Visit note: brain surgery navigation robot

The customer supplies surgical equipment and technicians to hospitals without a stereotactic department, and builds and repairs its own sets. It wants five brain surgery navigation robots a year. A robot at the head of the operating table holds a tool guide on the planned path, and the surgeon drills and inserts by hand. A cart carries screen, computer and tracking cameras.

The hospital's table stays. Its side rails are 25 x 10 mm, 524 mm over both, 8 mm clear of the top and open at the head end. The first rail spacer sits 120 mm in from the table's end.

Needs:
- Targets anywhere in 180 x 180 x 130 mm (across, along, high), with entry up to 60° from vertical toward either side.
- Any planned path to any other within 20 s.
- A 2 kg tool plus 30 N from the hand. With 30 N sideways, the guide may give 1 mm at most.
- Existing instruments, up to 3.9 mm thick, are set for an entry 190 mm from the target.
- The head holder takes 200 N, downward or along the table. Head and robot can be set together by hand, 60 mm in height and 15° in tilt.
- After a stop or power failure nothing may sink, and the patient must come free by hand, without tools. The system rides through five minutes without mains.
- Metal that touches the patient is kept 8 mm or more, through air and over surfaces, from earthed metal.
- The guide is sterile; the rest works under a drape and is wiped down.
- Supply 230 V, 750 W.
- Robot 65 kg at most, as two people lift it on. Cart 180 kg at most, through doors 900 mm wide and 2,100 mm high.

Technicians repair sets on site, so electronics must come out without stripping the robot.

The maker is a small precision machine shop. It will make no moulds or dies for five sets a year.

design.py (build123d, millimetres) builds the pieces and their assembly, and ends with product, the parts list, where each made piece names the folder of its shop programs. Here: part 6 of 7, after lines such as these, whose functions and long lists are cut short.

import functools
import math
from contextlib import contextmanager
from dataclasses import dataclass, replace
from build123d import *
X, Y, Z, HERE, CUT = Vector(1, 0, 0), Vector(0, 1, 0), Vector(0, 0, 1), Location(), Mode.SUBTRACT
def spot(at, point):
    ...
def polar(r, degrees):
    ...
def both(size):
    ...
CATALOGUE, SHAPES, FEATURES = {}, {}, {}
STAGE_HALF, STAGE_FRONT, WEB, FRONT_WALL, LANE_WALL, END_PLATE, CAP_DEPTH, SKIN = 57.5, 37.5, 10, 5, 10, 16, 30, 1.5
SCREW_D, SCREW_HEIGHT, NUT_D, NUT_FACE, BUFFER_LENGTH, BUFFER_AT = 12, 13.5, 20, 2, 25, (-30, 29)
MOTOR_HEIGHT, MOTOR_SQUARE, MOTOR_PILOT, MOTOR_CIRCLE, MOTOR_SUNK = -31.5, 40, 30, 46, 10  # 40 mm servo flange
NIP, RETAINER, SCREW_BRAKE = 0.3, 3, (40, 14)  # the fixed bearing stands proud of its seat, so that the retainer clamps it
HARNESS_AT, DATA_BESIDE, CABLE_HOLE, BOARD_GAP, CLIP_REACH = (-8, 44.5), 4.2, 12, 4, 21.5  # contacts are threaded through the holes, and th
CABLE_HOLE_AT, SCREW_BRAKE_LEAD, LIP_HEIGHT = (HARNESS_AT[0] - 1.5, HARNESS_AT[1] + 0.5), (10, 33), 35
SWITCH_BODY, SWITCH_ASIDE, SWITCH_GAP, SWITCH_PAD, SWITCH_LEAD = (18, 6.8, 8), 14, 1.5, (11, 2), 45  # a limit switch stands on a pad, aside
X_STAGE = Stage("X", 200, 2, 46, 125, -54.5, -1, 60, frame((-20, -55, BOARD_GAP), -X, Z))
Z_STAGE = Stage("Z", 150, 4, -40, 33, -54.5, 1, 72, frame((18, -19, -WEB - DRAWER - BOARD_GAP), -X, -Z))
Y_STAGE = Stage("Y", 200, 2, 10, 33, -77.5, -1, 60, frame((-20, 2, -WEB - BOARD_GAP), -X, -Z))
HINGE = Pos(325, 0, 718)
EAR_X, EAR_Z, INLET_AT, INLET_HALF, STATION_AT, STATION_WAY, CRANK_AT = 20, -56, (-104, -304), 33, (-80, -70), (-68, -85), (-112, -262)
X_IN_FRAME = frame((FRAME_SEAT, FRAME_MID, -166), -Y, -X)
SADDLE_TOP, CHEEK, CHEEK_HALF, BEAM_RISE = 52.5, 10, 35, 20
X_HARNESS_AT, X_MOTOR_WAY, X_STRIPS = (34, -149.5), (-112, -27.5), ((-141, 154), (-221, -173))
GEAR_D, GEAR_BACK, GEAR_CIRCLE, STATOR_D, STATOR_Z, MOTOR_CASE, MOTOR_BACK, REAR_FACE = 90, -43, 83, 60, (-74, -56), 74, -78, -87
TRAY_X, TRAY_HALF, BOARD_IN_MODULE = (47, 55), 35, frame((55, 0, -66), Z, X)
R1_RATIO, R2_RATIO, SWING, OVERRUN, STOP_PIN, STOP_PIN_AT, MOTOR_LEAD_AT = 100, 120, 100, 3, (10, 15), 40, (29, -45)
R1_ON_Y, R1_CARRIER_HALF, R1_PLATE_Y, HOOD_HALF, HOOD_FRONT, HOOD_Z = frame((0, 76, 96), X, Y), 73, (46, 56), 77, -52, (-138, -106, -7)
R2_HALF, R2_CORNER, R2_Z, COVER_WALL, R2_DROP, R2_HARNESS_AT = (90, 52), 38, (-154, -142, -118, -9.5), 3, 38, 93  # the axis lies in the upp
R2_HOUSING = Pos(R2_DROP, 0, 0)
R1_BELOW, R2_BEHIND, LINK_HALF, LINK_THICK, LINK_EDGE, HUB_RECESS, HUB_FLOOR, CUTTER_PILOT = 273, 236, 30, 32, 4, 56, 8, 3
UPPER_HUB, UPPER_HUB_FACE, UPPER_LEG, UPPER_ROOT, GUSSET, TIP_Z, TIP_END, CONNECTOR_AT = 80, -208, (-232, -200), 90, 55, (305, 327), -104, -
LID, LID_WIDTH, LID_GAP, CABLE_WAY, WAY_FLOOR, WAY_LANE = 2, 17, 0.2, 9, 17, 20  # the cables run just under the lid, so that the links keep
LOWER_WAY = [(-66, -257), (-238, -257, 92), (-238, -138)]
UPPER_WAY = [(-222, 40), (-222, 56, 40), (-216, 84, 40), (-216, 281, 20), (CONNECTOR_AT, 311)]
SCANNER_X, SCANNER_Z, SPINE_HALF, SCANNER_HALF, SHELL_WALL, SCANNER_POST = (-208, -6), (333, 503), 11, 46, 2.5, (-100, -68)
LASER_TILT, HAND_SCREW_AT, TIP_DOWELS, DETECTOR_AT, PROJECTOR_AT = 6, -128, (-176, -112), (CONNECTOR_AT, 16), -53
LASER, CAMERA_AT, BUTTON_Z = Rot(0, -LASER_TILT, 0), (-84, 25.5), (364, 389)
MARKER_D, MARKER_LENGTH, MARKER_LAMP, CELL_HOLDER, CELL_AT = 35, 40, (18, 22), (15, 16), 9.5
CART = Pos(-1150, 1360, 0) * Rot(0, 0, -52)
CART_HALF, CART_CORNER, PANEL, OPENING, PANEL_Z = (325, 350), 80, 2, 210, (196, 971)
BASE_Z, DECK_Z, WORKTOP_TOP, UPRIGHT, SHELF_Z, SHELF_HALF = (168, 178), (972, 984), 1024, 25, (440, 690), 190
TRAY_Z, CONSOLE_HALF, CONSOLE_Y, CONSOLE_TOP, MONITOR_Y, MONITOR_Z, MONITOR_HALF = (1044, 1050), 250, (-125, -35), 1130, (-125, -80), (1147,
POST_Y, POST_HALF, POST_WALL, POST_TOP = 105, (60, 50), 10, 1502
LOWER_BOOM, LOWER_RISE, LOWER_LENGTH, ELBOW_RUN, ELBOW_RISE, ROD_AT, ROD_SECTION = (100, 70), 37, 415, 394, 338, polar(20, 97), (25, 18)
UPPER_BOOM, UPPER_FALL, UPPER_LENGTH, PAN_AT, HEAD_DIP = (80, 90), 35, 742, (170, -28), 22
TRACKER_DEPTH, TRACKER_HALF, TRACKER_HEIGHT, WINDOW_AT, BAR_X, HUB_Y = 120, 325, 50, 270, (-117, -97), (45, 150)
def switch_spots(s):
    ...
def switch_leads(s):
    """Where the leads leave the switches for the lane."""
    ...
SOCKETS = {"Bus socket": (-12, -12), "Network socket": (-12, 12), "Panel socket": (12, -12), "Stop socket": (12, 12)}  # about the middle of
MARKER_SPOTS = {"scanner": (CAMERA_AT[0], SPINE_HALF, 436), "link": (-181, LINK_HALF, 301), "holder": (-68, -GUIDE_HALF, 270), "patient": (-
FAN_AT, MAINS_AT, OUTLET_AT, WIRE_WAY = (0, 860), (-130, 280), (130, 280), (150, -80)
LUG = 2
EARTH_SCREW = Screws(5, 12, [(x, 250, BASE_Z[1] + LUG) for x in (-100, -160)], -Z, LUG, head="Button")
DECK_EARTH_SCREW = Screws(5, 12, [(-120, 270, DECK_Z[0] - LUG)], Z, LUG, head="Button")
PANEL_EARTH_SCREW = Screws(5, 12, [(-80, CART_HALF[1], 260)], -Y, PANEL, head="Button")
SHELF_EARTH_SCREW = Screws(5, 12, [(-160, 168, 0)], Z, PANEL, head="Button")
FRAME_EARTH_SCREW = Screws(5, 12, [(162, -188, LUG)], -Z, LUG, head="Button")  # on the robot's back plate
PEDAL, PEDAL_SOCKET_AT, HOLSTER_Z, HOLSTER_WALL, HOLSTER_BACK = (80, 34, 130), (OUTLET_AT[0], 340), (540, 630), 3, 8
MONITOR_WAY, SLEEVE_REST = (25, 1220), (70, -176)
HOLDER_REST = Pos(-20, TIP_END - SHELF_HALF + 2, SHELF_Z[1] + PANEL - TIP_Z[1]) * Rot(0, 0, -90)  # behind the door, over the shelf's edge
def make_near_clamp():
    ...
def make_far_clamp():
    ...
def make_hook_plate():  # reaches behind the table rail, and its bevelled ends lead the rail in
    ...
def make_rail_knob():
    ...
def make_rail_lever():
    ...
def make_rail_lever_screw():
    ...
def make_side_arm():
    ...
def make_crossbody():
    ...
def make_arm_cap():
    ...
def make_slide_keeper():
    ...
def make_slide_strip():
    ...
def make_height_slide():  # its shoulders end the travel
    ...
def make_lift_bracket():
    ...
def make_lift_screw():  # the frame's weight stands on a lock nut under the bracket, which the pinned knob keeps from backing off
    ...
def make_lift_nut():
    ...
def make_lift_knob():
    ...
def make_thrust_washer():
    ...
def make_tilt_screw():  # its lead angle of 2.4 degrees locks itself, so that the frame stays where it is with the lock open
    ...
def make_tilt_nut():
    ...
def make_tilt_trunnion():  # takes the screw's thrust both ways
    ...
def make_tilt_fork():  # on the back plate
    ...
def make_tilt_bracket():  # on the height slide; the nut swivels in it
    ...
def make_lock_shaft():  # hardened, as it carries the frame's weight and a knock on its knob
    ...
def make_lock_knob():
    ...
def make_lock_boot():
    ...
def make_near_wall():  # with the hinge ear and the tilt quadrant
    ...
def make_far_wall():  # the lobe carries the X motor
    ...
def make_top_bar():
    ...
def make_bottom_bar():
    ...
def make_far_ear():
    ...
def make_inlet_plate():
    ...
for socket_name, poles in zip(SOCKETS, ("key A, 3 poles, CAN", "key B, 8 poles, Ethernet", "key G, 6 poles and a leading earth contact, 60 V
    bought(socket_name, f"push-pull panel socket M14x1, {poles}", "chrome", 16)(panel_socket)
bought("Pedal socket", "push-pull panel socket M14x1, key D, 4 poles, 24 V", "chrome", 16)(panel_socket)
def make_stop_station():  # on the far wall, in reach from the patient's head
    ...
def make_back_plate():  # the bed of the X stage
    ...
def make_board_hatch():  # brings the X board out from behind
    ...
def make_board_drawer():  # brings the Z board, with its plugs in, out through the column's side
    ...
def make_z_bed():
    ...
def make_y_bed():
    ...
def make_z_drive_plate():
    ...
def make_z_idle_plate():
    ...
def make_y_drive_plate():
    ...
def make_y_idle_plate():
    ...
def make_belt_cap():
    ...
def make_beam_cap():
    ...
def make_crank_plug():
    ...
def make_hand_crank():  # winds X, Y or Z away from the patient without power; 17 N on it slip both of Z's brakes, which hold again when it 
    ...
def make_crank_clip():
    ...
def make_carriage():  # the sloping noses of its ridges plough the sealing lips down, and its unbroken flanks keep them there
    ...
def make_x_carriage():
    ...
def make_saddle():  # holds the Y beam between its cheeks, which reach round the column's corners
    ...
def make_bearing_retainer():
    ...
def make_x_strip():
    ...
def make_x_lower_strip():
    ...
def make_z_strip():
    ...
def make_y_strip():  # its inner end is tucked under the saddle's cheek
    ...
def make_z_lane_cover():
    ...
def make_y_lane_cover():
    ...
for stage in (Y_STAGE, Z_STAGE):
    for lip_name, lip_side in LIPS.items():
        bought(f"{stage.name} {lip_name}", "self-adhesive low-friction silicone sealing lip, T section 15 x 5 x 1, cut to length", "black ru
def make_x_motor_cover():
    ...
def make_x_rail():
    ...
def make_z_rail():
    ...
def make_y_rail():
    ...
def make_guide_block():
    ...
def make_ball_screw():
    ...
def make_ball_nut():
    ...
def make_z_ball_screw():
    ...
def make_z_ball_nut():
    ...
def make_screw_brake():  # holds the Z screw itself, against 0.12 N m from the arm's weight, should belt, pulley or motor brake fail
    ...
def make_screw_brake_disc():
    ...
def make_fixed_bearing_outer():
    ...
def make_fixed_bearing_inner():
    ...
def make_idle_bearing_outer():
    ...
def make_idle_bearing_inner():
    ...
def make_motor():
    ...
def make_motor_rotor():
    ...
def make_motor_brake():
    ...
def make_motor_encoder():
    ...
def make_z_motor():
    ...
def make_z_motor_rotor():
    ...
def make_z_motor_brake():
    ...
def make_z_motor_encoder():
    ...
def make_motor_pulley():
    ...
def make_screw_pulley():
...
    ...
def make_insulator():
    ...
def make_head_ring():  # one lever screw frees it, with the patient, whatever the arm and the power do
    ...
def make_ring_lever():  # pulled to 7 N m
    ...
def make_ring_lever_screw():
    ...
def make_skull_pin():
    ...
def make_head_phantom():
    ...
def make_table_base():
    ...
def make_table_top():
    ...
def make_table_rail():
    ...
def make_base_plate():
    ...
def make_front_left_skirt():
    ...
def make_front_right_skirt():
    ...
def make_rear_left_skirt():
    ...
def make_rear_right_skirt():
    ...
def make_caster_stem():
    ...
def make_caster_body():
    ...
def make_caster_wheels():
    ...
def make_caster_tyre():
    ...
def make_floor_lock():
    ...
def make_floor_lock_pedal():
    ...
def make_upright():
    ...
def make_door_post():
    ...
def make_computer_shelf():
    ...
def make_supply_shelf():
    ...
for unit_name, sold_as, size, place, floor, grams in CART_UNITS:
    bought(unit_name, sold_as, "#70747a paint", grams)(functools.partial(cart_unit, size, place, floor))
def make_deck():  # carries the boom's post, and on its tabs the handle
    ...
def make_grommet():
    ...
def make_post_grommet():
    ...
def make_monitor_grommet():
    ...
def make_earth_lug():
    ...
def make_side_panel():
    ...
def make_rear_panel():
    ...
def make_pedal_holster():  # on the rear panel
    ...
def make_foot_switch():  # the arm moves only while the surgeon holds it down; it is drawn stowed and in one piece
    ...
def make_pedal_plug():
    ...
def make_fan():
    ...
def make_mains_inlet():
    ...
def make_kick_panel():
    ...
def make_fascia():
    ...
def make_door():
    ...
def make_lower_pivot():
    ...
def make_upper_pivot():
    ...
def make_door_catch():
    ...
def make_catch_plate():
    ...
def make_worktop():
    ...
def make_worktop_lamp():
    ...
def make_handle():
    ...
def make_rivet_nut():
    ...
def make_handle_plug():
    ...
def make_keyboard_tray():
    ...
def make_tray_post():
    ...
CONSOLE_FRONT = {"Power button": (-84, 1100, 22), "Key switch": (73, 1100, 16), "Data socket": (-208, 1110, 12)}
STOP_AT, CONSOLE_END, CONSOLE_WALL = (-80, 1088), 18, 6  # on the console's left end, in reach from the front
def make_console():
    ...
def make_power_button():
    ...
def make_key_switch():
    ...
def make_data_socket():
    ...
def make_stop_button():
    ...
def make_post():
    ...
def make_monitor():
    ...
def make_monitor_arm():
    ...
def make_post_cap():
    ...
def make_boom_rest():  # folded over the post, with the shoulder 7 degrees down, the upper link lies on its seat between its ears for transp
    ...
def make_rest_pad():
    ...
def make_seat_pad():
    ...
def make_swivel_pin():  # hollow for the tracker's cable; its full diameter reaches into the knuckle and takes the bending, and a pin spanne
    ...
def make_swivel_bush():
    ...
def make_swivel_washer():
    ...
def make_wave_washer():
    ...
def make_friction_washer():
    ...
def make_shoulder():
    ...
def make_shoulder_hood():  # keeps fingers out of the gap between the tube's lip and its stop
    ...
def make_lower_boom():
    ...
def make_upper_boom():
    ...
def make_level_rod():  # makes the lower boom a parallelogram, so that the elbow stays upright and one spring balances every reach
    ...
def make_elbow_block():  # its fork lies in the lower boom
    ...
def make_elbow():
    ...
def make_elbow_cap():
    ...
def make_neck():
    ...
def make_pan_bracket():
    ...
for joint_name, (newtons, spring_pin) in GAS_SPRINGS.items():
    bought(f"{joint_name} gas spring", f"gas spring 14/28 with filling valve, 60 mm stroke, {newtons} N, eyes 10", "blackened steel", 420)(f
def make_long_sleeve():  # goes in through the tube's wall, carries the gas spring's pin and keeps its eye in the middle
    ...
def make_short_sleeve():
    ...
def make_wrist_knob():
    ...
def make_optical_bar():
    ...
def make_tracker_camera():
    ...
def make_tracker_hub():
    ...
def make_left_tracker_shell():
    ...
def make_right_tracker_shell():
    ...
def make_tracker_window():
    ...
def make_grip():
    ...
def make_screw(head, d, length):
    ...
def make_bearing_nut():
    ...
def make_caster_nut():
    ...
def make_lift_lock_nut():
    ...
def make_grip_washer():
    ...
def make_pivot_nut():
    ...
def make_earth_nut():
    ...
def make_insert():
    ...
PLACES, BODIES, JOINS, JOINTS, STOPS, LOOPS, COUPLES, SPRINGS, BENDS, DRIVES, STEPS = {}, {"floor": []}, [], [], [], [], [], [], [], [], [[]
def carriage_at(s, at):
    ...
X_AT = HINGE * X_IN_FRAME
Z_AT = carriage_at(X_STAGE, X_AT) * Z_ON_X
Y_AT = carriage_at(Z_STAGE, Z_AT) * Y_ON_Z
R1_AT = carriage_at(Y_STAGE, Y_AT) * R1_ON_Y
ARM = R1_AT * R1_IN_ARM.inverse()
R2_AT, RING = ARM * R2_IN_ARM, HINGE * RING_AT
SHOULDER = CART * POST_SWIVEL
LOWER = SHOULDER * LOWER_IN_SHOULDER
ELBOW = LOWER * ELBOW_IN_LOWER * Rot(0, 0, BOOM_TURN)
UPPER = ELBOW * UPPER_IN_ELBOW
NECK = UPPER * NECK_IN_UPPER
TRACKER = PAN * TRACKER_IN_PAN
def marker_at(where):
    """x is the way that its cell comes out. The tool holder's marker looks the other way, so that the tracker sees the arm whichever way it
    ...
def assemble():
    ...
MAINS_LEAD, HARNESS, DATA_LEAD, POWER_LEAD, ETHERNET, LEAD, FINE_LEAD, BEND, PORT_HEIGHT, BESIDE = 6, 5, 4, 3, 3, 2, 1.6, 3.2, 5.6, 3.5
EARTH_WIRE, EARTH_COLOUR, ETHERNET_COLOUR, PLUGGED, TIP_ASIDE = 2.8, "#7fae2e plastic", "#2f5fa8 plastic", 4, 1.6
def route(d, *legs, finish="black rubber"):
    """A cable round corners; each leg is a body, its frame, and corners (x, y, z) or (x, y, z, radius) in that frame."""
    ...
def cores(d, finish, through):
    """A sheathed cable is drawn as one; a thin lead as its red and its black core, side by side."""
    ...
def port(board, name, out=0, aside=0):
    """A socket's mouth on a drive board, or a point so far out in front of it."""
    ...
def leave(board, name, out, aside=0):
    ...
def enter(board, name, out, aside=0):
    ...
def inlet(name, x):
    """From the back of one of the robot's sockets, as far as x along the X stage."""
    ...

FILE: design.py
def x_stage_cables():
    """From the sockets to the X board and the stop station, the board's own leads, and the loop that rolls to the column."""
    board, z_board, (hx, hy), (mx, my), carriage = X_STAGE.board, Z_STAGE.board, X_HARNESS_AT, X_MOTOR_WAY, carriage_at(X_STAGE, X_AT)
    fixed, routes = lambda d, *points: route(d, ("frame", X_AT, *points)), []
    for name, d, x, shift, z, aside in (("Bus socket", LEAD, 173, -12, 23, -4), ("Panel socket", HARNESS, 165, 0, 18, 0)):
        (start, (_, y, high)), end = inlet(name, x), port(board, "in", -PLUGGED, aside)
        routes.append(fixed(d, start, (x, y, high), *[(x, y + shift, high - 16), (x, y + shift, z)][not shift:], (x, end.Y, z), (130, end.Y, 18), (60, end.Y, end.Z), end))
    (start, turn), (_, y, z) = inlet("Stop socket", 175.5), spot(X_IN_FRAME.inverse(), (STATION_WAY[0], 0, STATION_WAY[1]))
    routes.append(fixed(LEAD, start, turn, (turn.X, turn.Y, 12), (177.5, -95, 12), (177.5, -70, 3.5), (177.5, y, 3.5), (-162, y, 3.5), (-162, y, z), (-X_STAGE.half - END_PLATE, y, z)))
    (x, y, _), (start, turn) = FRAME_EARTH_SCREW.points[0], (p - Y * 4.3 for p in inlet("Panel socket", FRAME_EARTH_SCREW.points[0][0]))
    routes.append(route(EARTH_WIRE, ("frame", X_AT, start, turn, (x, turn.Y, 1.5), (x, y + 16, 1.5)), finish=EARTH_COLOUR))
    for (x, y, z), aside in zip(switch_spots(X_STAGE), (3, -6)):
        routes.append(fixed(LEAD, (x, y + SWITCH_BODY[1] / 2, z + 3), (x, y + 11, z + 3), (port(board, "sense").X + math.copysign(25, x), y + 11, z + 3), *enter(board, "sense", 14, aside)))
    return routes + [
        fixed(POWER_LEAD, *leave(board, "motor", 10), (mx - 2.5, -92, 9.6), (mx - 2.5, my, 9.6), (mx - 2.5, my, -28), (-150, -21.6, -28)),
        fixed(LEAD, *leave(board, "brake", 13), (mx + 1.5, -95, 13), (mx + 1.5, my - 2, 13), (mx + 1.5, my - 2, -18), (mx + 1.5, -21.1, -40)),
        fixed(LEAD, *leave(board, "sense", 16), (mx + 2, -98, 9.6), (mx + 2, my + 2, 6.5), (mx + 2, my + 2, -18), (-93, -20.1, MOTOR_HEIGHT)),
        route(HARNESS, ("frame", X_AT, *leave(board, "out", 17), (35, -102, 18), (-164, -102, 18), (-164, -190, 15.5), (140, -190, 15.5)), ("column", carriage, (94, hy, 7), (hx, hy, 7)),
              ("column", Z_AT, (hy, -hx, -36), (-70, -hx, -36), (-45, -hx, -47), (0, 4, -47), (92, 4, -47), *enter(z_board, "in", 36))),
        route(FINE_LEAD, ("column", carriage, (12, -X_STAGE.gauge - 17, 16), (12, hy - BESIDE, 16), (hx, hy - BESIDE, 16)),
              ("column", Z_AT, (hy - BESIDE, -hx, -28), (-60, -hx, -28), (-30, -hx, -36), (40, 0, -36), (40, 18, -36), *enter(z_board, "sense", 10, -6)))]


def lane_cables(s, at, body):
    """Motor, brake, encoder and limit switches of a stage that has a lane."""
    fixed, flank, front = lambda d, *points: route(d, (body, at, *points)), MOTOR_SQUARE / 2 + 0.1, -s.half - MOTOR_SUNK
    routes = []
    for d, name, out, x, z in ((POWER_LEAD, "motor", 14, s.motor - 15, -20), (LEAD, "brake", 16, s.motor + 14, -26), (LEAD, "sense", 17, s.motor + 37, MOTOR_HEIGHT)):
        turn = port(s.board, name, out)
        routes.append(fixed(d, *leave(s.board, name, out), (turn.X - 25, turn.Y, z), (front + x, flank + d / 2, z)))
    for (x, y, z), aside in zip(switch_leads(s), (3, -3)):
        turn = port(s.board, "sense", 7, aside)
        routes.append(fixed(LEAD, (x, y, z), (x, y, -40), (turn.X + math.copysign(60, x), y, -40), (turn.X + math.copysign(20, x), turn.Y - 15, -40), (turn.X, turn.Y - 15, -40), (turn.X, turn.Y, -40), *enter(s.board, "sense", 7, aside)))
    if s is Z_STAGE:
        x, y = SCREW_BRAKE_LEAD[0] - s.half, SCREW_BRAKE_LEAD[1]
        routes.append(fixed(LEAD, (x, SCREW_BRAKE[0] / 2, SCREW_HEIGHT), (x, y, SCREW_HEIGHT), (x, y, -14), (-40, y, -14), (-20, y, -24.6), (port(s.board, "brake", 0, -3).X, y, -24.6), port(s.board, "brake", 0, -3)))
    return routes


def carriage_cables():
    """The loops that roll in the lanes of column and beam, and the leads of their read heads."""
    z_carriage, y_carriage, (hx, hy), board = carriage_at(Z_STAGE, Z_AT), carriage_at(Y_STAGE, Y_AT), HARNESS_AT, BOARD_IN_MODULE
    lane, side = STAGE_FRONT - STAGE_HALF - hy, spot(R1_ON_Y.inverse(), (0, -hy, 0)).Z
    return [route(HARNESS, ("column", Z_AT, *leave(Z_STAGE.board, "out", 52), (108, 26, -47.5), (Z_STAGE.pose - 68, 26, -47.5)), ("beam", z_carriage, (-68, hy, -20), (hx, hy, -20)),
                  ("beam", Y_AT, (115, hx - BEAM_RISE, lane), *enter(Y_STAGE.board, "in", 50))),
            route(FINE_LEAD, ("beam", z_carriage, (-2, hy + BESIDE, 14), (hx, hy + BESIDE, 14)), ("beam", Y_AT, (110, hx - BEAM_RISE, lane - BESIDE), (80, 39, -68), (55, 39, -50), (30, 39, -20), *enter(Y_STAGE.board, "sense", 10, -6))),
            route(HARNESS, ("beam", Y_AT, *leave(Y_STAGE.board, "out", 20), (38, 12, -60), (38, -26, -60), (-85, -26, -60)), ("R1 housing", y_carriage, (-95, -hy, -22), (hx, -hy, -22)),
                  ("R1 housing", R1_AT, (hx, 27, side), *enter(board, "in", 17))),
            route(FINE_LEAD, ("R1 housing", y_carriage, (-2, -hy - BESIDE, 14), (hx, -hy - BESIDE, 14)), ("R1 housing", R1_AT, (hx, 38, side - BESIDE), (-40, 30, -131), (-40, -40, -124), (60.6, -40, -124), *enter(board, "sense", 13, -6)))]


def module_cables(at, body):
    board, (r, angle) = BOARD_IN_MODULE, MOTOR_LEAD_AT
    routes = [route(POWER_LEAD, (body, at, *leave(board, "motor", 11), (*polar(56, angle), -60), (*polar(56, angle), -100), (*polar(r + 4.3, angle), -100), (*polar(r - 2.2, angle), STATOR_Z[0])))]
    for name, z, out, turn in (("brake", -93, 16, -25), ("sense", -105, 13, -30)):
        routes.append(route(LEAD, (body, at, *leave(board, name, out), (40, -44.5, z + 10), (*polar(44, angle + turn), z), (*polar(28, angle + turn), z))))
    return routes


def lane_change(start, end, off):
    """The corners of an S bend across a link, for a cable that lies so far beside the harness."""
    start, end, wide = Vector(start), Vector(end), BEND * HARNESS
    ahead, side = Vector(end.X - start.X, 0, end.Z - start.Z).normalized(), math.copysign(1, end.Y - start.Y)
    shift = Y * off - ahead * side * off * math.tan(math.radians(ahead.get_angle(end - start) / 2))
    return [(*(start + shift), wide - side * off), (*(end + shift), wide + side * off)]


def in_lower_link(off=0):
    x, z, radius = LOWER_WAY[1]
    return [*lane_change((-75, 0, z), (-92, WAY_LANE, z), off), (x, WAY_LANE + off, z, radius), *lane_change((x, WAY_LANE, -157), (x, 0, -140), off), (x, off, -R2_HARNESS_AT, BEND * HARNESS)]


def in_upper_link(off=0):
    (hub, _), (_, low, _), (leg, high, _), (_, bend, radius), (_, end) = UPPER_WAY
    return [(hub, off, 0, BEND * HARNESS), *lane_change((hub, 0, low), (leg, WAY_LANE, high), off), *lane_change((leg, WAY_LANE, 246), (leg, -TIP_ASIDE, 264), off),
            (leg, off - TIP_ASIDE, bend, radius), (CONNECTOR_AT, off - TIP_ASIDE, end - 1, BEND * HARNESS), (CONNECTOR_AT, off - TIP_ASIDE, TIP_Z[1] - 10)]


def arm_cables():
    """Through the hollow axes and the links, with a free length to twist in each tube."""
    board, level, wall, band = BOARD_IN_MODULE, LOWER_WAY[0][1] + R1_BELOW, R2_HALF[1] - COVER_WALL - 2.6, sum(R2_Z[1:3]) / 2
    return [route(HARNESS, ("R1 housing", R1_AT, *leave(board, "out", 24), (0, 0, -128)), ("lower link", R1_AT, (0, 0, level)), ("lower link", ARM, *in_lower_link()),
                  ("lower link", R2_AT, (R2_HARNESS_AT, 0, -124), *enter(board, "in", 20))),
            route(HARNESS, ("lower link", R2_AT, *leave(board, "out", 26), (0, 0, -130)), ("upper link", ARM, *in_upper_link())),
            route(FINE_LEAD, ("lower link", R2_AT, *leave(board, "sense", 8, 5), (60.6, -35, -120), (-18, -24, -120), (-18, 2.5, -120), (-3.5, 2.5, -120)),
                  ("upper link", ARM, (-225.4, 2.5, 3.5, 12), (-225.4, 4, 54), (-219.4, 24, 83), (-219.4, 24, 250), (UPPER_WAY[3][0], DETECTOR_AT[1], UPPER_WAY[3][1], 20), (*DETECTOR_AT, UPPER_WAY[-1][1]), (*DETECTOR_AT, TIP_Z[1] - 8.2))),
            route(LEAD, ("lower link", R2_AT, *leave(board, "sense", 10, -6), (R2_DROP + 40, -wall, -112), (R2_DROP + 40, -wall, band))),
            route(LEAD, ("lower link", R2_AT * R2_HOUSING, (-40, -wall, band), (-52, -wall, band), (-64, -30, band), (-64, 30, band), (-52, wall, band), (-40, wall, band)))]


def network_cable():
    """The scanner's own Ethernet line, in one length from the inlet to the tip connector. It is laced to the harness in every loop and hollow axis, and passes the boards by."""
    off, (hx, hy), (cx, cy), wide = DATA_BESIDE, HARNESS_AT, X_HARNESS_AT, BEND * HARNESS
    start, turn = inlet("Network socket", 169.3)
    rise, lane, side, level = hx - off, STAGE_FRONT - STAGE_HALF - hy, spot(R1_ON_Y.inverse(), (0, -hy, 0)).Z, LOWER_WAY[0][1] + R1_BELOW
    return [route(ETHERNET, ("frame", X_AT, start, turn, (turn.X, -138, 58), (turn.X, -138, 3), (turn.X, -218.5, 3), (-30, -218.5, 3), (-30, -190, 15.5 - off), (140, -190, 15.5 - off, wide)),
                  ("column", carriage_at(X_STAGE, X_AT), (94, cy, 7 - off, wide), (cx - off, cy, 7 - off, wide + off)),
                  ("column", Z_AT, (cy, off - cx, -36, wide), (-70, off - cx, -36), (-47, off - cx, -47), (-2, 4.3 + off, -47), (45, 4.3 + off, -47), (78, 4.3 + off, -42), (78, 26 + off, -42), (45, 26 + off, -47.5),
                   (Z_STAGE.pose - 68 - off, 26 + off, -47.5, wide)),
                  ("beam", carriage_at(Z_STAGE, Z_AT), (-68 - off, hy, off - 20, wide), (rise, hy, off - 20, wide - off)),
                  ("beam", Y_AT, (70, rise - BEAM_RISE, lane), (40, -26 - off, -60), (-85 - off, -26 - off, -60, wide)),
                  ("R1 housing", carriage_at(Y_STAGE, Y_AT), (-95 - off, -hy, off - 22, wide), (rise, -hy, off - 22, wide - off)),
                  ("R1 housing", R1_AT, (rise, 36, side), (-25, off, -124), (0, off, -124)), ("lower link", R1_AT, (0, off, level, wide)),
                  ("lower link", ARM, *in_lower_link(off)),
                  ("lower link", R2_AT, (R2_HARNESS_AT, off, -40), (R2_HARNESS_AT + 6, off, -70), (R2_HARNESS_AT + 6, off, -140), (0, off, -140)),
                  ("upper link", ARM, *in_upper_link(off)), finish=ETHERNET_COLOUR)]


def scanner_cables():
    inside, box, tip, laser = lambda d, *points, **more: route(d, ("upper link", ARM, *points), **more), -112, CONNECTOR_AT, along(LASER, SCANNER_Z[0] + 20.4)
    x, y, z = MARKER_SPOTS["scanner"]
    return [inside(HARNESS, (tip, -TIP_ASIDE, TIP_Z[1] + 12), (tip, -TIP_ASIDE, 406)),
            inside(ETHERNET, (tip, DATA_BESIDE - TIP_ASIDE, TIP_Z[1] + 12), (tip, DATA_BESIDE - TIP_ASIDE, 406), finish=ETHERNET_COLOUR),
            *[inside(LEAD, (box, side * 14, 414), (CAMERA_AT[0], side * 20, 414), (CAMERA_AT[0], side * 20, 407)) for side in both(1)],
            inside(LEAD, (box, -14, 424), (PROJECTOR_AT, -14, 424), (PROJECTOR_AT, -6, SCANNER_Z[0] + 66)),
            inside(LEAD, (box, -14, 430), (-38, -14, 430), (-38, -14, 387), (-38, 0, 364), laser),
            inside(FINE_LEAD, (box, 14, z), (x - 18, y + CELL_AT, z), (x + 4, y + CELL_AT, z), (x + 4, y + MARKER_LAMP[0], z)),
            *[inside(LEAD, (SCANNER_X[0] + 11, -6, z), (x, -6, z), (x, -6, 406)) for z, x in zip(BUTTON_Z, (-176, -182))]]


def cart_cables():
    inside, (wx, wy), lower, upper = lambda d, *points, **more: route(d, ("floor", CART, *points), **more), WIRE_WAY, SHELF_Z[0] + 60, SHELF_Z[1] + 25
    (ix, iz), (ex, ey, ez), (px, py, pz), inlet_back = MAINS_AT, EARTH_SCREW.points[0], PANEL_EARTH_SCREW.points[0], CART_HALF[1] - 45
    (dx, dy, dz), (sx, sy, _), fuses = DECK_EARTH_SCREW.points[0], SHELF_EARTH_SCREW.points[0], SHELF_Z[1] + PANEL + 55
    (ox, oz), pedal_y, pedal_top = PEDAL_SOCKET_AT, CART_HALF[1] + HOLSTER_BACK + PEDAL[1] / 2, HOLSTER_Z[0] + HOLSTER_WALL + PEDAL[2]
    outlet = lambda name, y, aside=0: [(OUTLET_AT[0] + SOCKETS[name][0] + aside, v, OUTLET_AT[1] + SOCKETS[name][1]) for v in (y, CART_HALF[1] - 14)]
    feeds = ([(80, 10, SHELF_Z[1] + 52), (80, 10, 830)], [(175, -165, fuses), (175, -165, 830)], [(150, 150, lower + 30), (150, 205, lower + 30), (150, 205, 830)])  # motion controller, fuse block, computer
    console = [inside(LEAD, *feed, (wx + u, wy + v, 920), (wx + u, wy + v, z - 16), (wx - 40, v - u - 76, z - 16), (to + 22, v - u - 76, z), (to, v - u - 76, z), (to, CONSOLE_Y[0] + 28, z))
               for (to, z, _), feed, (u, v) in zip(CONSOLE_FRONT.values(), feeds, ((-3, 0), (3, 0), (0, 3)))]
    shelves = [inside(EARTH_WIRE, (sx + aside, ey + 16, ez), (sx + aside, y, ez), (sx + aside, y, z + PANEL + LUG), (sx + aside, sy + 16, z + PANEL + LUG), finish=EARTH_COLOUR)
               for z, y, aside in zip(SHELF_Z, (282, 296), both(1.5))]
    return console + shelves + [
        inside(MAINS_LEAD, (ix, inlet_back, iz + 10), (ix, 250, iz + 10), (ix, 200, 240), (ix, 160, 240)),
        inside(EARTH_WIRE, (ix + 8, inlet_back, iz - 5), (ix + 8, 290, iz - 5), (ex, 290, ez + 30), (ex, 290, ez), (ex, ey + 16, ez), finish=EARTH_COLOUR),
        inside(EARTH_WIRE, (ex + 2, ey + 16, ez), (ex + 2, 310, ez), (px, py - PANEL - LUG, ez + 25), (px, py - PANEL - LUG, pz - 16), finish=EARTH_COLOUR),
        inside(MAINS_LEAD, (-30, 60, 230), (45, 60, 230)),
        inside(MAINS_LEAD, (130, 160, 270), (130, 230, 270), (130, 230, lower), (130, 150, lower)),
        inside(MAINS_LEAD, (100, 160, 270), (100, 215, 270), (-75, 215, upper), (-75, 130, upper)),
        inside(MAINS_LEAD, (70, 160, 270), (70, 250, 270), (-205, 250, upper), (-205, 130, upper)),
        inside(HARNESS, (-205, -90, upper + 25), (-205, -125, upper + 25), (-130, -76, upper + 35), (215, -76, upper + 35), (215, 20, upper + 35)),
        inside(DATA_LEAD, (-100, -70, upper + 10), (-100, -90, upper + 10), (-60, -76, upper + 10), (155, -76, upper + 10), (155, -145, upper + 10)),
        inside(DATA_LEAD, (-27.5, 30, upper), (0, 30, upper)),
        inside(DATA_LEAD, (120, 75, upper), (165, 75, upper)),
        inside(DATA_LEAD, (30, 130, upper), (30, 205, upper), (30, 205, lower), (30, 150, lower)),
        inside(EARTH_WIRE, (ex - 2, ey + 16, ez), (ex - 2, dy + 30, ez), (dx, dy + 30, ez + 60), (dx, dy + 30, dz + LUG / 2 - 1), (dx, dy + 16, dz + LUG / 2 - 1), finish=EARTH_COLOUR),
        inside(HARNESS, (180, 20, upper), (180, -145, upper)),
        inside(HARNESS, (220, -165, 735), (265, -165, 735), (265, 290, 735), *outlet("Panel socket", 290)),
        inside(LEAD, (105, 130, upper), (105, 295, upper), *outlet("Bus socket", 295)),
        inside(DATA_LEAD, (118, 150, lower + 30), (118, 318, lower + 30), *outlet("Network socket", 318), finish=ETHERNET_COLOUR),
        inside(LEAD, (215, 130, upper), (215, 315, upper), *outlet("Stop socket", 315)),
        inside(EARTH_WIRE, (EARTH_SCREW.points[1][0], ey + 16, ez), (EARTH_SCREW.points[1][0], 277, ez), (-140, 277, ez + 40), (80, 277, ez + 40), *outlet("Panel socket", 277, -4.3), finish=EARTH_COLOUR),
        inside(DATA_LEAD, (185, 130, upper), (185, 270, upper), (ox + 25, 270, oz), (ox, 305, oz), (ox, CART_HALF[1] - 14, oz)),
        inside(DATA_LEAD, (ox, CART_HALF[1] + 38, oz), (ox, CART_HALF[1] + 55, oz), (70, pedal_y, pedal_top + 30), (0, pedal_y, pedal_top + 30), (0, pedal_y, pedal_top)),
        inside(LEAD, (150, -165, fuses), (150, -165, FAN_AT[1] - 57), (-45, 20, FAN_AT[1] - 57), (-45, CART_HALF[1] - PANEL - 25, FAN_AT[1] - 57)),
        inside(POWER_LEAD, (200, 50, SHELF_Z[1] + 102), (200, 50, 840), (wx, wy - 3, 900), (wx, wy - 3, 1068), (wx - 30, -55, 1068), (-150, -55, 1068), (-185, *STOP_AT), (30 - CONSOLE_HALF, *STOP_AT)),
        inside(LEAD, (160, -175, fuses), (160, -175, 820), (100, -285, 930), (100, -285, DECK_Z[1] + 7), (100, 11 - CART_HALF[1], DECK_Z[1] + 7)),
        inside(MAINS_LEAD, (-15, 150, lower), (-15, 230, lower), (-15, 230, 850), (-8, POST_Y - 15, 940), (0, POST_Y - 15, MONITOR_WAY[1]), (0, MONITOR_Y[1], MONITOR_WAY[1])),
        inside(DATA_LEAD, (-60, 80, SHELF_Z[1] + 47), (-60, 80, 850), (6, POST_Y - 15, 930), (6, POST_Y - 15, MONITOR_WAY[1]), (6, MONITOR_Y[1], MONITOR_WAY[1]))]


def tracker_cables():
    """From the computer through post, hollow pins and both booms to the hub, and on to each camera."""
    lower = SHELF_Z[0] + 60
    return [route(DATA_LEAD, ("floor", CART, (60, 150, lower), (60, 232, lower), (10, 232, 860), (0, POST_Y, 950)), ("shoulder", SHOULDER, (0, 0, 64.5)),
                  ("lower boom", LOWER, (LOWER_LENGTH + 6, 0, 8)), ("elbow block", ELBOW, (0, 0, -76)), ("elbow", ELBOW, (0, 0, 92)),
                  ("upper boom", UPPER, (-22, 0, 24), (UPPER_LENGTH - 60, 0, 24)), ("neck", NECK, (20, 0, 12), (85, 0, 0), (95, 0, -75)),
                  ("tracker", TRACKER, (-200, 60, 0), (BAR_X[1] + 2, 60, 0))),
            *[route(DATA_LEAD, ("tracker", TRACKER, (-80, y, 15), (-80, side * (WINDOW_AT - 25), 15))) for side, y in zip(both(1), HUB_Y)]]


def marker_leads():
    return [route(FINE_LEAD, (body, at * marker_at(where), (MARKER_D / 2 - CELL_HOLDER[1], 0, CELL_AT), (-4, 0, CELL_AT), (-4, 0, MARKER_LAMP[0])))
            for body, at, where in (("frame", HINGE, "patient"), ("upper link", ARM, "link"), ("floor", CART * HOLDER_REST, "holder"))]


def cables():
    routes = [*x_stage_cables(), *lane_cables(Z_STAGE, Z_AT, "column"), *lane_cables(Y_STAGE, Y_AT, "beam"), *carriage_cables(), *module_cables(R1_AT, "R1 housing"),
              *module_cables(R2_AT, "lower link"), *arm_cables(), *network_cable(), *scanner_cables(), *cart_cables(), *tracker_cables(), *marker_leads()]
    return [cable for way in routes for cable in cores(*way)]


if __name__ == "__main__":
    assemble()
    assembly = Compound(children=[
        PLACES["Table base"][0] * make_table_base(),  # Table base-1
        PLACES["Table top"][0] * make_table_top(),  # Table top-1
        PLACES["Crossbody"][0] * make_crossbody(),  # Crossbody-1
        PLACES["Lift nut"][0] * make_lift_nut(),  # Lift nut-1
        PLACES["Height slide"][0] * make_height_slide(),  # Height slide-1
        PLACES["Lift screw"][0] * make_lift_screw(),  # Lift screw-1
        PLACES["Lift bracket"][0] * make_lift_bracket(),  # Lift bracket-1
        PLACES["Lift lock nut"][0] * make_lift_lock_nut(),  # Lift lock nut-1
        PLACES["Arm cap"][0] * make_arm_cap(),  # Arm cap-1
        PLACES["Near clamp"][0] * make_near_clamp(),  # Near clamp-1
        PLACES["Far clamp"][0] * make_far_clamp(),  # Far clamp-1
        PLACES["Lock boot"][0] * make_lock_boot(),  # Lock boot-1
        PLACES["Back plate"][0] * make_back_plate(),  # Back plate-1
        PLACES["Far ear"][0] * make_far_ear(),  # Far ear-1
        PLACES["Board hatch"][0] * make_board_hatch(),  # Board hatch-1
        PLACES["Tilt switch"][0] * make_tilt_switch(),  # Tilt switch-1
        PLACES["X carriage"][0] * make_x_carriage(),  # X carriage-1
        PLACES["Near wall"][0] * make_near_wall(),  # Near wall-1
        PLACES["Far wall"][0] * make_far_wall(),  # Far wall-1
        PLACES["X motor cover"][0] * make_x_motor_cover(),  # X motor cover-1
        PLACES["Inlet plate"][0] * make_inlet_plate(),  # Inlet plate-1
        PLACES["Stop station"][0] * make_stop_station(),  # Stop station-1
        PLACES["Hand crank"][0] * make_hand_crank(),  # Hand crank-1
        PLACES["X strip"][0] * make_x_strip(),  # X strip-1
        PLACES["X lower strip"][0] * make_x_lower_strip(),  # X lower strip-1
        PLACES["Bottom bar"][0] * make_bottom_bar(),  # Bottom bar-1
        PLACES["Top bar"][0] * make_top_bar(),  # Top bar-1
        PLACES["Head bracket"][0] * make_head_bracket(),  # Head bracket-1
        PLACES["Z bed"][0] * make_z_bed(),  # Z bed-1
        PLACES["Board drawer"][0] * make_board_drawer(),  # Board drawer-1
        PLACES["Z ball screw"][0] * make_z_ball_screw(),  # Z ball screw-1
        PLACES["Z ball nut"][0] * make_z_ball_nut(),  # Z ball nut-1
        PLACES["Z idle plate"][0] * make_z_idle_plate(),  # Z idle plate-1
        PLACES["Z drive plate"][0] * make_z_drive_plate(),  # Z drive plate-1
        PLACES["Screw brake"][0] * make_screw_brake(),  # Screw brake-1
        PLACES["Screw brake disc"][0] * make_screw_brake_disc(),  # Screw brake disc-1
        PLACES["Z motor"][0] * make_z_motor(),  # Z motor-1
        PLACES["Z motor brake"][0] * make_z_motor_brake(),  # Z motor brake-1
        PLACES["Z motor encoder"][0] * make_z_motor_encoder(),  # Z motor encoder-1
        PLACES["Z motor rotor"][0] * make_z_motor_rotor(),  # Z motor rotor-1
        PLACES["Z lip"][0] * SHAPES["Z lip"](),  # Z lip-1
        PLACES["Z facing lip"][0] * SHAPES["Z facing lip"](),  # Z facing lip-1
        PLACES["Z lane cover"][0] * make_z_lane_cover(),  # Z lane cover-1
        PLACES["Z strip"][0] * make_z_strip(),  # Z strip-1
        PLACES["Tilt bracket"][0] * make_tilt_bracket(),  # Tilt bracket-1
        PLACES["Tilt nut"][0] * make_tilt_nut(),  # Tilt nut-1
        PLACES["Tilt screw"][0] * make_tilt_screw(),  # Tilt screw-1
        PLACES["Tilt trunnion"][0] * make_tilt_trunnion(),  # Tilt trunnion-1
        PLACES["Tilt fork"][0] * make_tilt_fork(),  # Tilt fork-1
        PLACES["Insulator"][0] * make_insulator(),  # Insulator-1
        PLACES["Head ring"][0] * make_head_ring(),  # Head ring-1
        PLACES["Ring lever screw"][0] * make_ring_lever_screw(),  # Ring lever screw-1
        PLACES["Ring lever"][0] * make_ring_lever(),  # Ring lever-1
        PLACES["Head phantom"][0] * make_head_phantom(),  # Head phantom-1
        PLACES["Saddle"][0] * make_saddle(),  # Saddle-1
        PLACES["Y bed"][0] * make_y_bed(),  # Y bed-1
        PLACES["Y idle plate"][0] * make_y_idle_plate(),  # Y idle plate-1
        PLACES["Y drive plate"][0] * make_y_drive_plate(),  # Y drive plate-1
        PLACES["Beam cap"][0] * make_beam_cap(),  # Beam cap-1
        PLACES["Y lip"][0] * SHAPES["Y lip"](),  # Y lip-1
        PLACES["Y facing lip"][0] * SHAPES["Y facing lip"](),  # Y facing lip-1
        PLACES["Y lane cover"][0] * make_y_lane_cover(),  # Y lane cover-1
        PLACES["Y strip"][0] * make_y_strip(),  # Y strip-1
        PLACES["R1 carrier"][0] * make_r1_carrier(),  # R1 carrier-1
        PLACES["R1 side plate"][0] * make_r1_side_plate(),  # R1 side plate-1
        PLACES["R1 circular spline"][0] * SHAPES["R1 circular spline"](),  # R1 circular spline-1
        PLACES["R1 bearing inner"][0] * SHAPES["R1 bearing inner"](),  # R1 bearing inner-1
        PLACES["R1 bearing outer"][0] * SHAPES["R1 bearing outer"](),  # R1 bearing outer-1
        PLACES["R1 flexspline"][0] * SHAPES["R1 flexspline"](),  # R1 flexspline-1
        PLACES["R1 wave generator"][0] * SHAPES["R1 wave generator"](),  # R1 wave generator-1
        PLACES["R1 hood"][0] * make_r1_hood(),  # R1 hood-1
        PLACES["R1 pan"][0] * make_r1_pan(),  # R1 pan-1
        PLACES["Lower link"][0] * make_lower_link(),  # Lower link-1
        PLACES["Lower hub cap"][0] * make_lower_hub_cap(),  # Lower hub cap-1
        PLACES["Lower lid"][0] * make_lower_lid(),  # Lower lid-1
        PLACES["R2 carrier"][0] * make_r2_carrier(),  # R2 carrier-1
        PLACES["R2 circular spline"][0] * SHAPES["R2 circular spline"](),  # R2 circular spline-1
        PLACES["R2 bearing inner"][0] * SHAPES["R2 bearing inner"](),  # R2 bearing inner-1
        PLACES["R2 bearing outer"][0] * SHAPES["R2 bearing outer"](),  # R2 bearing outer-1
        PLACES["R2 flexspline"][0] * SHAPES["R2 flexspline"](),  # R2 flexspline-1
        PLACES["R2 wave generator"][0] * SHAPES["R2 wave generator"](),  # R2 wave generator-1
        PLACES["Cover post"][0] * SHAPES["Cover post"](),  # Cover post-1
        PLACES["Short cover post"][0] * SHAPES["Short cover post"](),  # Short cover post-1
        PLACES["R2 cover"][0] * make_r2_cover(),  # R2 cover-1
        PLACES["Light band"][0] * make_light_band(),  # Light band-1
        PLACES["R2 end cap"][0] * make_r2_end_cap(),  # R2 end cap-1
        PLACES["Upper link"][0] * make_upper_link(),  # Upper link-1
        PLACES["Upper hub cap"][0] * make_upper_hub_cap(),  # Upper hub cap-1
        PLACES["Upper lid"][0] * make_upper_lid(),  # Upper lid-1
        PLACES["Tip connector"][0] * make_tip_connector(),  # Tip connector-1
        PLACES["Tool detector"][0] * make_tool_detector(),  # Tool detector-1
        PLACES["Scanner spine"][0] * make_scanner_spine(),  # Scanner spine-1
        PLACES["Laser"][0] * make_laser(),  # Laser-1
        PLACES["Projector"][0] * make_projector(),  # Projector-1
        PLACES["Scanner computer"][0] * make_scanner_computer(),  # Scanner computer-1
        PLACES["Near shell"][0] * make_near_shell(),  # Near shell-1
        PLACES["Far shell"][0] * make_far_shell(),  # Far shell-1
        PLACES["Base plate"][0] * make_base_plate(),  # Base plate-1
        PLACES["Floor lock"][0] * make_floor_lock(),  # Floor lock-1

        PLACES["Floor lock pedal"][0] * make_floor_lock_pedal(),  # Floor lock pedal-1
        PLACES["Transformer"][0] * SHAPES["Transformer"](),  # Transformer-1
        PLACES["Battery"][0] * SHAPES["Battery"](),  # Battery-1
        PLACES["Front left skirt"][0] * make_front_left_skirt(),  # Front left skirt-1
        PLACES["Front right skirt"][0] * make_front_right_skirt(),  # Front right skirt-1
        PLACES["Rear left skirt"][0] * make_rear_left_skirt(),  # Rear left skirt-1
        PLACES["Rear right skirt"][0] * make_rear_right_skirt(),  # Rear right skirt-1
        PLACES["Computer shelf"][0] * make_computer_shelf(),  # Computer shelf-1
        PLACES["Computer"][0] * SHAPES["Computer"](),  # Computer-1
        PLACES["Supply shelf"][0] * make_supply_shelf(),  # Supply shelf-1
        PLACES["Motor supply"][0] * SHAPES["Motor supply"](),  # Motor supply-1
        PLACES["Logic supply"][0] * SHAPES["Logic supply"](),  # Logic supply-1
        PLACES["Motion controller"][0] * SHAPES["Motion controller"](),  # Motion controller-1
        PLACES["Safety relay"][0] * SHAPES["Safety relay"](),  # Safety relay-1
        PLACES["Fuse block"][0] * SHAPES["Fuse block"](),  # Fuse block-1
        PLACES["Sterile adapter"][0] * make_sterile_adapter(),  # Sterile adapter-1
        PLACES["Shelf screw"][0] * make_shelf_screw(),  # Shelf screw-1
        PLACES["Tool holder"][0] * make_tool_holder(),  # Tool holder-1
        PLACES["Holder magnet"][0] * make_holder_magnet(),  # Holder magnet-1
        PLACES["Guide sleeve"][0] * make_guide_sleeve(),  # Guide sleeve-1
        PLACES["Probe tube"][0] * make_probe_tube(),  # Probe tube-1
        PLACES["Sleeve plunger"][0] * make_sleeve_plunger(),  # Sleeve plunger-1
        PLACES["Sleeve screw"][0] * make_sleeve_screw(),  # Sleeve screw-1
        PLACES["Drill sleeve"][0] * make_drill_sleeve(),  # Drill sleeve-1
        PLACES["Drill tube"][0] * make_drill_tube(),  # Drill tube-1
        PLACES["Collar screw"][0] * make_collar_screw(),  # Collar screw-1
        PLACES["Deck"][0] * make_deck(),  # Deck-1
        PLACES["Post grommet"][0] * make_post_grommet(),  # Post grommet-1
        PLACES["Fascia"][0] * make_fascia(),  # Fascia-1
        PLACES["Post"][0] * make_post(),  # Post-1
        PLACES["Worktop"][0] * make_worktop(),  # Worktop-1
        PLACES["Worktop lamp"][0] * make_worktop_lamp(),  # Worktop lamp-1
        PLACES["Kick panel"][0] * make_kick_panel(),  # Kick panel-1
        PLACES["Door catch"][0] * make_door_catch(),  # Door catch-1
        PLACES["Door"][0] * make_door(),  # Door-1
        PLACES["Catch plate"][0] * make_catch_plate(),  # Catch plate-1
        PLACES["Lower pivot"][0] * make_lower_pivot(),  # Lower pivot-1
        PLACES["Upper pivot"][0] * make_upper_pivot(),  # Upper pivot-1
        PLACES["Rear panel"][0] * make_rear_panel(),  # Rear panel-1
        PLACES["Fan"][0] * make_fan(),  # Fan-1
        PLACES["Mains inlet"][0] * make_mains_inlet(),  # Mains inlet-1
        PLACES["Pedal socket"][0] * SHAPES["Pedal socket"](),  # Pedal socket-1
        PLACES["Pedal holster"][0] * make_pedal_holster(),  # Pedal holster-1
        PLACES["Foot switch"][0] * make_foot_switch(),  # Foot switch-1
        PLACES["Pedal plug"][0] * make_pedal_plug(),  # Pedal plug-1
        PLACES["Handle"][0] * make_handle(),  # Handle-1
        PLACES["Console"][0] * make_console(),  # Console-1
        PLACES["Power button"][0] * make_power_button(),  # Power button-1
        PLACES["Key switch"][0] * make_key_switch(),  # Key switch-1
        PLACES["Data socket"][0] * make_data_socket(),  # Data socket-1
        PLACES["Stop button"][0] * make_stop_button(),  # Stop button-1
        PLACES["Keyboard tray"][0] * make_keyboard_tray(),  # Keyboard tray-1
        PLACES["Monitor grommet"][0] * make_monitor_grommet(),  # Monitor grommet-1
        PLACES["Monitor arm"][0] * make_monitor_arm(),  # Monitor arm-1
        PLACES["Monitor"][0] * make_monitor(),  # Monitor-1
        PLACES["Post cap"][0] * make_post_cap(),  # Post cap-1
        PLACES["Shoulder"][0] * make_shoulder(),  # Shoulder-1
        PLACES["Boom rest"][0] * make_boom_rest(),  # Boom rest-1
        PLACES["Rest pad"][0] * make_rest_pad(),  # Rest pad-1
        PLACES["Seat pad"][0] * make_seat_pad(),  # Seat pad-1
        PLACES["Shoulder gas spring"][0] * SHAPES["Shoulder gas spring"](),  # Shoulder gas spring-1
        PLACES["Level rod"][0] * make_level_rod(),  # Level rod-1
        PLACES["Lower boom"][0] * make_lower_boom(),  # Lower boom-1
        PLACES["Shoulder hood"][0] * make_shoulder_hood(),  # Shoulder hood-1
        PLACES["Elbow block"][0] * make_elbow_block(),  # Elbow block-1
        PLACES["Elbow"][0] * make_elbow(),  # Elbow-1
        PLACES["Elbow gas spring"][0] * SHAPES["Elbow gas spring"](),  # Elbow gas spring-1
        PLACES["Upper boom"][0] * make_upper_boom(),  # Upper boom-1
        PLACES["Elbow cap"][0] * make_elbow_cap(),  # Elbow cap-1
        PLACES["Neck"][0] * make_neck(),  # Neck-1
        PLACES["Pan bracket"][0] * make_pan_bracket(),  # Pan bracket-1
        PLACES["Wrist gas spring"][0] * SHAPES["Wrist gas spring"](),  # Wrist gas spring-1
        PLACES["Wrist knob"][0] * make_wrist_knob(),  # Wrist knob-1
        PLACES["Optical bar"][0] * make_optical_bar(),  # Optical bar-1
        PLACES["Tracker hub"][0] * make_tracker_hub(),  # Tracker hub-1
        PLACES["Left tracker shell"][0] * make_left_tracker_shell(),  # Left tracker shell-1
        PLACES["Right tracker shell"][0] * make_right_tracker_shell(),  # Right tracker shell-1
        PLACES["Grip"][0] * make_grip(),  # Grip-1
        *[at * make_table_rail() for at in PLACES["Table rail"]],  # Table rail
        *[at * make_slide_strip() for at in PLACES["Slide strip"]],  # Slide strip
        *[at * make_slide_keeper() for at in PLACES["Slide keeper"]],  # Slide keeper
        *[at * make_thrust_washer() for at in PLACES["Thrust washer"]],  # Thrust washer
        *[at * make_lift_knob() for at in PLACES["Lift knob"]],  # Lift knob
        *[at * make_side_arm() for at in PLACES["Side arm"]],  # Side arm
        *[at * make_hook_plate() for at in PLACES["Hook plate"]],  # Hook plate
        *[at * make_rail_lever_screw() for at in PLACES["Rail lever screw"]],  # Rail lever screw
        *[at * make_rail_lever() for at in PLACES["Rail lever"]],  # Rail lever
        *[at * make_rail_knob() for at in PLACES["Rail knob"]],  # Rail knob
        *[at * make_lock_shaft() for at in PLACES["Lock shaft"]],  # Lock shaft
        *[at * make_lock_knob() for at in PLACES["Lock knob"]],  # Lock knob
        *[at * make_x_rail() for at in PLACES["X rail"]],  # X rail
        *[at * make_guide_block() for at in PLACES["Guide block"]],  # Guide block
        *[at * make_scale() for at in PLACES["Scale"]],  # Scale
        *[at * make_limit_switch() for at in PLACES["Limit switch"]],  # Limit switch
        *[at * make_board_spacer() for at in PLACES["Board spacer"]],  # Board spacer
        *[at * make_drive_board() for at in PLACES["Drive board"]],  # Drive board
        *[at * make_cable_clip() for at in PLACES["Cable clip"]],  # Cable clip
        *[at * make_ball_screw() for at in PLACES["Ball screw"]],  # Ball screw
        *[at * make_ball_nut() for at in PLACES["Ball nut"]],  # Ball nut
        *[at * make_read_head() for at in PLACES["Read head"]],  # Read head
        *[at * make_idle_bearing_outer() for at in PLACES["Idle bearing outer"]],  # Idle bearing outer
        *[at * make_idle_bearing_inner() for at in PLACES["Idle bearing inner"]],  # Idle bearing inner
        *[at * make_buffer() for at in PLACES["Buffer"]],  # Buffer
        *[at * make_fixed_bearing_outer() for at in PLACES["Fixed bearing outer"]],  # Fixed bearing outer
        *[at * make_fixed_bearing_inner() for at in PLACES["Fixed bearing inner"]],  # Fixed bearing inner
        *[at * make_bearing_retainer() for at in PLACES["Bearing retainer"]],  # Bearing retainer
        *[at * make_motor() for at in PLACES["Motor"]],  # Motor
        *[at * make_motor_brake() for at in PLACES["Motor brake"]],  # Motor brake
        *[at * make_motor_encoder() for at in PLACES["Motor encoder"]],  # Motor encoder
        *[at * make_motor_rotor() for at in PLACES["Motor rotor"]],  # Motor rotor
        *[at * make_bearing_nut() for at in PLACES["Bearing nut"]],  # Bearing nut
        *[at * make_screw_pulley() for at in PLACES["Screw pulley"]],  # Screw pulley
        *[at * make_motor_pulley() for at in PLACES["Motor pulley"]],  # Motor pulley
        *[at * make_belt() for at in PLACES["Belt"]],  # Belt
        *[at * make_belt_cap() for at in PLACES["Belt cap"]],  # Belt cap
        *[at * make_crank_plug() for at in PLACES["Crank plug"]],  # Crank plug
        *[at * SHAPES["Bus socket"]() for at in PLACES["Bus socket"]],  # Bus socket
        *[at * SHAPES["Network socket"]() for at in PLACES["Network socket"]],  # Network socket
        *[at * SHAPES["Panel socket"]() for at in PLACES["Panel socket"]],  # Panel socket
        *[at * SHAPES["Stop socket"]() for at in PLACES["Stop socket"]],  # Stop socket
        *[at * make_crank_clip() for at in PLACES["Crank clip"]],  # Crank clip
        *[at * make_earth_lug() for at in PLACES["Earth lug"]],  # Earth lug
        *[at * make_strip_post() for at in PLACES["Strip post"]],  # Strip post
        *[at * make_z_rail() for at in PLACES["Z rail"]],  # Z rail
        *[at * make_carriage() for at in PLACES["Carriage"]],  # Carriage
        *[at * make_pivot_nut() for at in PLACES["Pivot nut"]],  # Pivot nut
        *[at * make_thread_insert() for at in PLACES["Thread insert"]],  # Thread insert
        *[at * make_hand_screw() for at in PLACES["Hand screw"]],  # Hand screw
        *[at * make_marker_body() for at in PLACES["Marker body"]],  # Marker body
        *[at * make_marker_lamp() for at in PLACES["Marker lamp"]],  # Marker lamp
        *[at * make_marker_glass() for at in PLACES["Marker glass"]],  # Marker glass
        *[at * make_marker_lens() for at in PLACES["Marker lens"]],  # Marker lens
        *[at * make_cell_holder() for at in PLACES["Cell holder"]],  # Cell holder
        *[at * make_marker_cell() for at in PLACES["Marker cell"]],  # Marker cell
        *[at * make_cell_cap() for at in PLACES["Cell cap"]],  # Cell cap
        *[at * make_skull_pin() for at in PLACES["Skull pin"]],  # Skull pin
        *[at * make_y_rail() for at in PLACES["Y rail"]],  # Y rail
        *[at * make_motor_housing() for at in PLACES["Motor housing"]],  # Motor housing
        *[at * make_stator() for at in PLACES["Stator"]],  # Stator
        *[at * make_rotor_shaft() for at in PLACES["Rotor shaft"]],  # Rotor shaft
        *[at * make_tube_bush() for at in PLACES["Tube bush"]],  # Tube bush
        *[at * make_rotor() for at in PLACES["Rotor"]],  # Rotor
        *[at * make_rotor_bearing_outer() for at in PLACES["Rotor bearing outer"]],  # Rotor bearing outer
        *[at * make_rotor_bearing_inner() for at in PLACES["Rotor bearing inner"]],  # Rotor bearing inner
        *[at * make_rear_plate() for at in PLACES["Rear plate"]],  # Rear plate
        *[at * make_output_flange() for at in PLACES["Output flange"]],  # Output flange
        *[at * make_cable_tube() for at in PLACES["Cable tube"]],  # Cable tube
        *[at * make_brake() for at in PLACES["Brake"]],  # Brake
        *[at * make_brake_disc() for at in PLACES["Brake disc"]],  # Brake disc
        *[at * make_motor_ring() for at in PLACES["Motor ring"]],  # Motor ring
        *[at * make_encoder_head() for at in PLACES["Encoder head"]],  # Encoder head
        *[at * make_output_ring() for at in PLACES["Output ring"]],  # Output ring
        *[at * make_lip_seal() for at in PLACES["Lip seal"]],  # Lip seal
        *[at * make_board_tray() for at in PLACES["Board tray"]],  # Board tray
        *[at * make_stop_pin() for at in PLACES["Stop pin"]],  # Stop pin
        *[at * make_band_lamp() for at in PLACES["Band lamp"]],  # Band lamp
        *[at * make_scanner_camera() for at in PLACES["Scanner camera"]],  # Scanner camera
        *[at * make_scanner_button() for at in PLACES["Scanner button"]],  # Scanner button
        *[at * make_insert() for at in PLACES["Insert"]],  # Insert
        *[at * make_caster_stem() for at in PLACES["Caster stem"]],  # Caster stem
        *[at * make_caster_body() for at in PLACES["Caster body"]],  # Caster body
        *[at * make_caster_wheels() for at in PLACES["Caster wheels"]],  # Caster wheels
        *[at * make_caster_tyre() for at in PLACES["Caster tyre"]],  # Caster tyre
        *[at * make_caster_nut() for at in PLACES["Caster nut"]],  # Caster nut
        *[at * make_upright() for at in PLACES["Upright"]],  # Upright
        *[at * make_door_post() for at in PLACES["Door post"]],  # Door post
        *[at * make_earth_nut() for at in PLACES["Earth nut"]],  # Earth nut
        *[at * make_guide_bush() for at in PLACES["Guide bush"]],  # Guide bush
        *[at * make_depth_stop() for at in PLACES["Depth stop"]],  # Depth stop
        *[at * make_grommet() for at in PLACES["Grommet"]],  # Grommet
        *[at * make_side_panel() for at in PLACES["Side panel"]],  # Side panel
        *[at * make_rivet_nut() for at in PLACES["Rivet nut"]],  # Rivet nut
        *[at * make_handle_plug() for at in PLACES["Handle plug"]],  # Handle plug
        *[at * make_tray_post() for at in PLACES["Tray post"]],  # Tray post
        *[at * make_swivel_bush() for at in PLACES["Swivel bush"]],  # Swivel bush
        *[at * make_swivel_washer() for at in PLACES["Swivel washer"]],  # Swivel washer
        *[at * make_swivel_pin() for at in PLACES["Swivel pin"]],  # Swivel pin
        *[at * make_wave_washer() for at in PLACES["Wave washer"]],  # Wave washer
        *[at * make_long_sleeve() for at in PLACES["Long sleeve"]],  # Long sleeve
        *[at * make_friction_washer() for at in PLACES["Friction washer"]],  # Friction washer
        *[at * make_short_sleeve() for at in PLACES["Short sleeve"]],  # Short sleeve
        *[at * make_tracker_camera() for at in PLACES["Tracker camera"]],  # Tracker camera
        *[at * make_tracker_window() for at in PLACES["Tracker window"]],  # Tracker window
        *[at * make_grip_washer() for at in PLACES["Grip washer"]],  # Grip washer
        *[at * make_screw("Button", 3, 8) for at in PLACES["Button screw M3x8"]],  # Button screw M3x8
        *[at * make_screw("Button", 3, 10) for at in PLACES["Button screw M3x10"]],  # Button screw M3x10
        *[at * make_screw("Button", 4, 8) for at in PLACES["Button screw M4x8"]],  # Button screw M4x8
        *[at * make_screw("Button", 4, 10) for at in PLACES["Button screw M4x10"]],  # Button screw M4x10
        *[at * make_screw("Button", 4, 12) for at in PLACES["Button screw M4x12"]],  # Button screw M4x12
        *[at * make_screw("Button", 4, 16) for at in PLACES["Button screw M4x16"]],  # Button screw M4x16
        *[at * make_screw("Button", 4, 20) for at in PLACES["Button screw M4x20"]],  # Button screw M4x20
        *[at * make_screw("Button", 5, 12) for at in PLACES["Button screw M5x12"]],  # Button screw M5x12
        *[at * make_screw("Button", 5, 20) for at in PLACES["Button screw M5x20"]],  # Button screw M5x20
        *[at * make_screw("Button", 5, 25) for at in PLACES["Button screw M5x25"]],  # Button screw M5x25
        *[at * make_screw("Button", 6, 25) for at in PLACES["Button screw M6x25"]],  # Button screw M6x25
        *[at * make_screw("Button", 8, 25) for at in PLACES["Button screw M8x25"]],  # Button screw M8x25
        *[at * make_screw("Cap", 3, 10) for at in PLACES["Cap screw M3x10"]],  # Cap screw M3x10
        *[at * make_screw("Cap", 3, 16) for at in PLACES["Cap screw M3x16"]],  # Cap screw M3x16
        *[at * make_screw("Cap", 3, 20) for at in PLACES["Cap screw M3x20"]],  # Cap screw M3x20
        *[at * make_screw("Cap", 3, 25) for at in PLACES["Cap screw M3x25"]],  # Cap screw M3x25
        *[at * make_screw("Cap", 3, 30) for at in PLACES["Cap screw M3x30"]],  # Cap screw M3x30
        *[at * make_screw("Cap", 3, 35) for at in PLACES["Cap screw M3x35"]],  # Cap screw M3x35
        *[at * make_screw("Cap", 4, 10) for at in PLACES["Cap screw M4x10"]],  # Cap screw M4x10
        *[at * make_screw("Cap", 4, 12) for at in PLACES["Cap screw M4x12"]],  # Cap screw M4x12
        *[at * make_screw("Cap", 4, 16) for at in PLACES["Cap screw M4x16"]],  # Cap screw M4x16
        *[at * make_screw("Cap", 4, 20) for at in PLACES["Cap screw M4x20"]],  # Cap screw M4x20
        *[at * make_screw("Cap", 4, 25) for at in PLACES["Cap screw M4x25"]],  # Cap screw M4x25
        *[at * make_screw("Cap", 5, 14) for at in PLACES["Cap screw M5x14"]],  # Cap screw M5x14
        *[at * make_screw("Cap", 5, 16) for at in PLACES["Cap screw M5x16"]],  # Cap screw M5x16
        *[at * make_screw("Cap", 5, 20) for at in PLACES["Cap screw M5x20"]],  # Cap screw M5x20
        *[at * make_screw("Cap", 5, 40) for at in PLACES["Cap screw M5x40"]],  # Cap screw M5x40
        *[at * make_screw("Cap", 6, 16) for at in PLACES["Cap screw M6x16"]],  # Cap screw M6x16
        *[at * make_screw("Cap", 6, 25) for at in PLACES["Cap screw M6x25"]],  # Cap screw M6x25
        *[at * make_screw("Cap", 6, 30) for at in PLACES["Cap screw M6x30"]],  # Cap screw M6x30
        *[at * make_screw("Cap", 6, 55) for at in PLACES["Cap screw M6x55"]],  # Cap screw M6x55
        *[at * make_screw("Cap", 8, 16) for at in PLACES["Cap screw M8x16"]],  # Cap screw M8x16
        *[at * make_screw("Cap", 8, 30) for at in PLACES["Cap screw M8x30"]],  # Cap screw M8x30
        PLACES["Cap screw M10x90"][0] * make_screw("Cap", 10, 90),  # Cap screw M10x90-1
        PLACES["Cap screw M10x100"][0] * make_screw("Cap", 10, 100),  # Cap screw M10x100-1
        *[at * make_screw("Cap", 10, 120) for at in PLACES["Cap screw M10x120"]],  # Cap screw M10x120
        *[at * make_screw("Countersunk", 3, 16) for at in PLACES["Countersunk screw M3x16"]],  # Countersunk screw M3x16
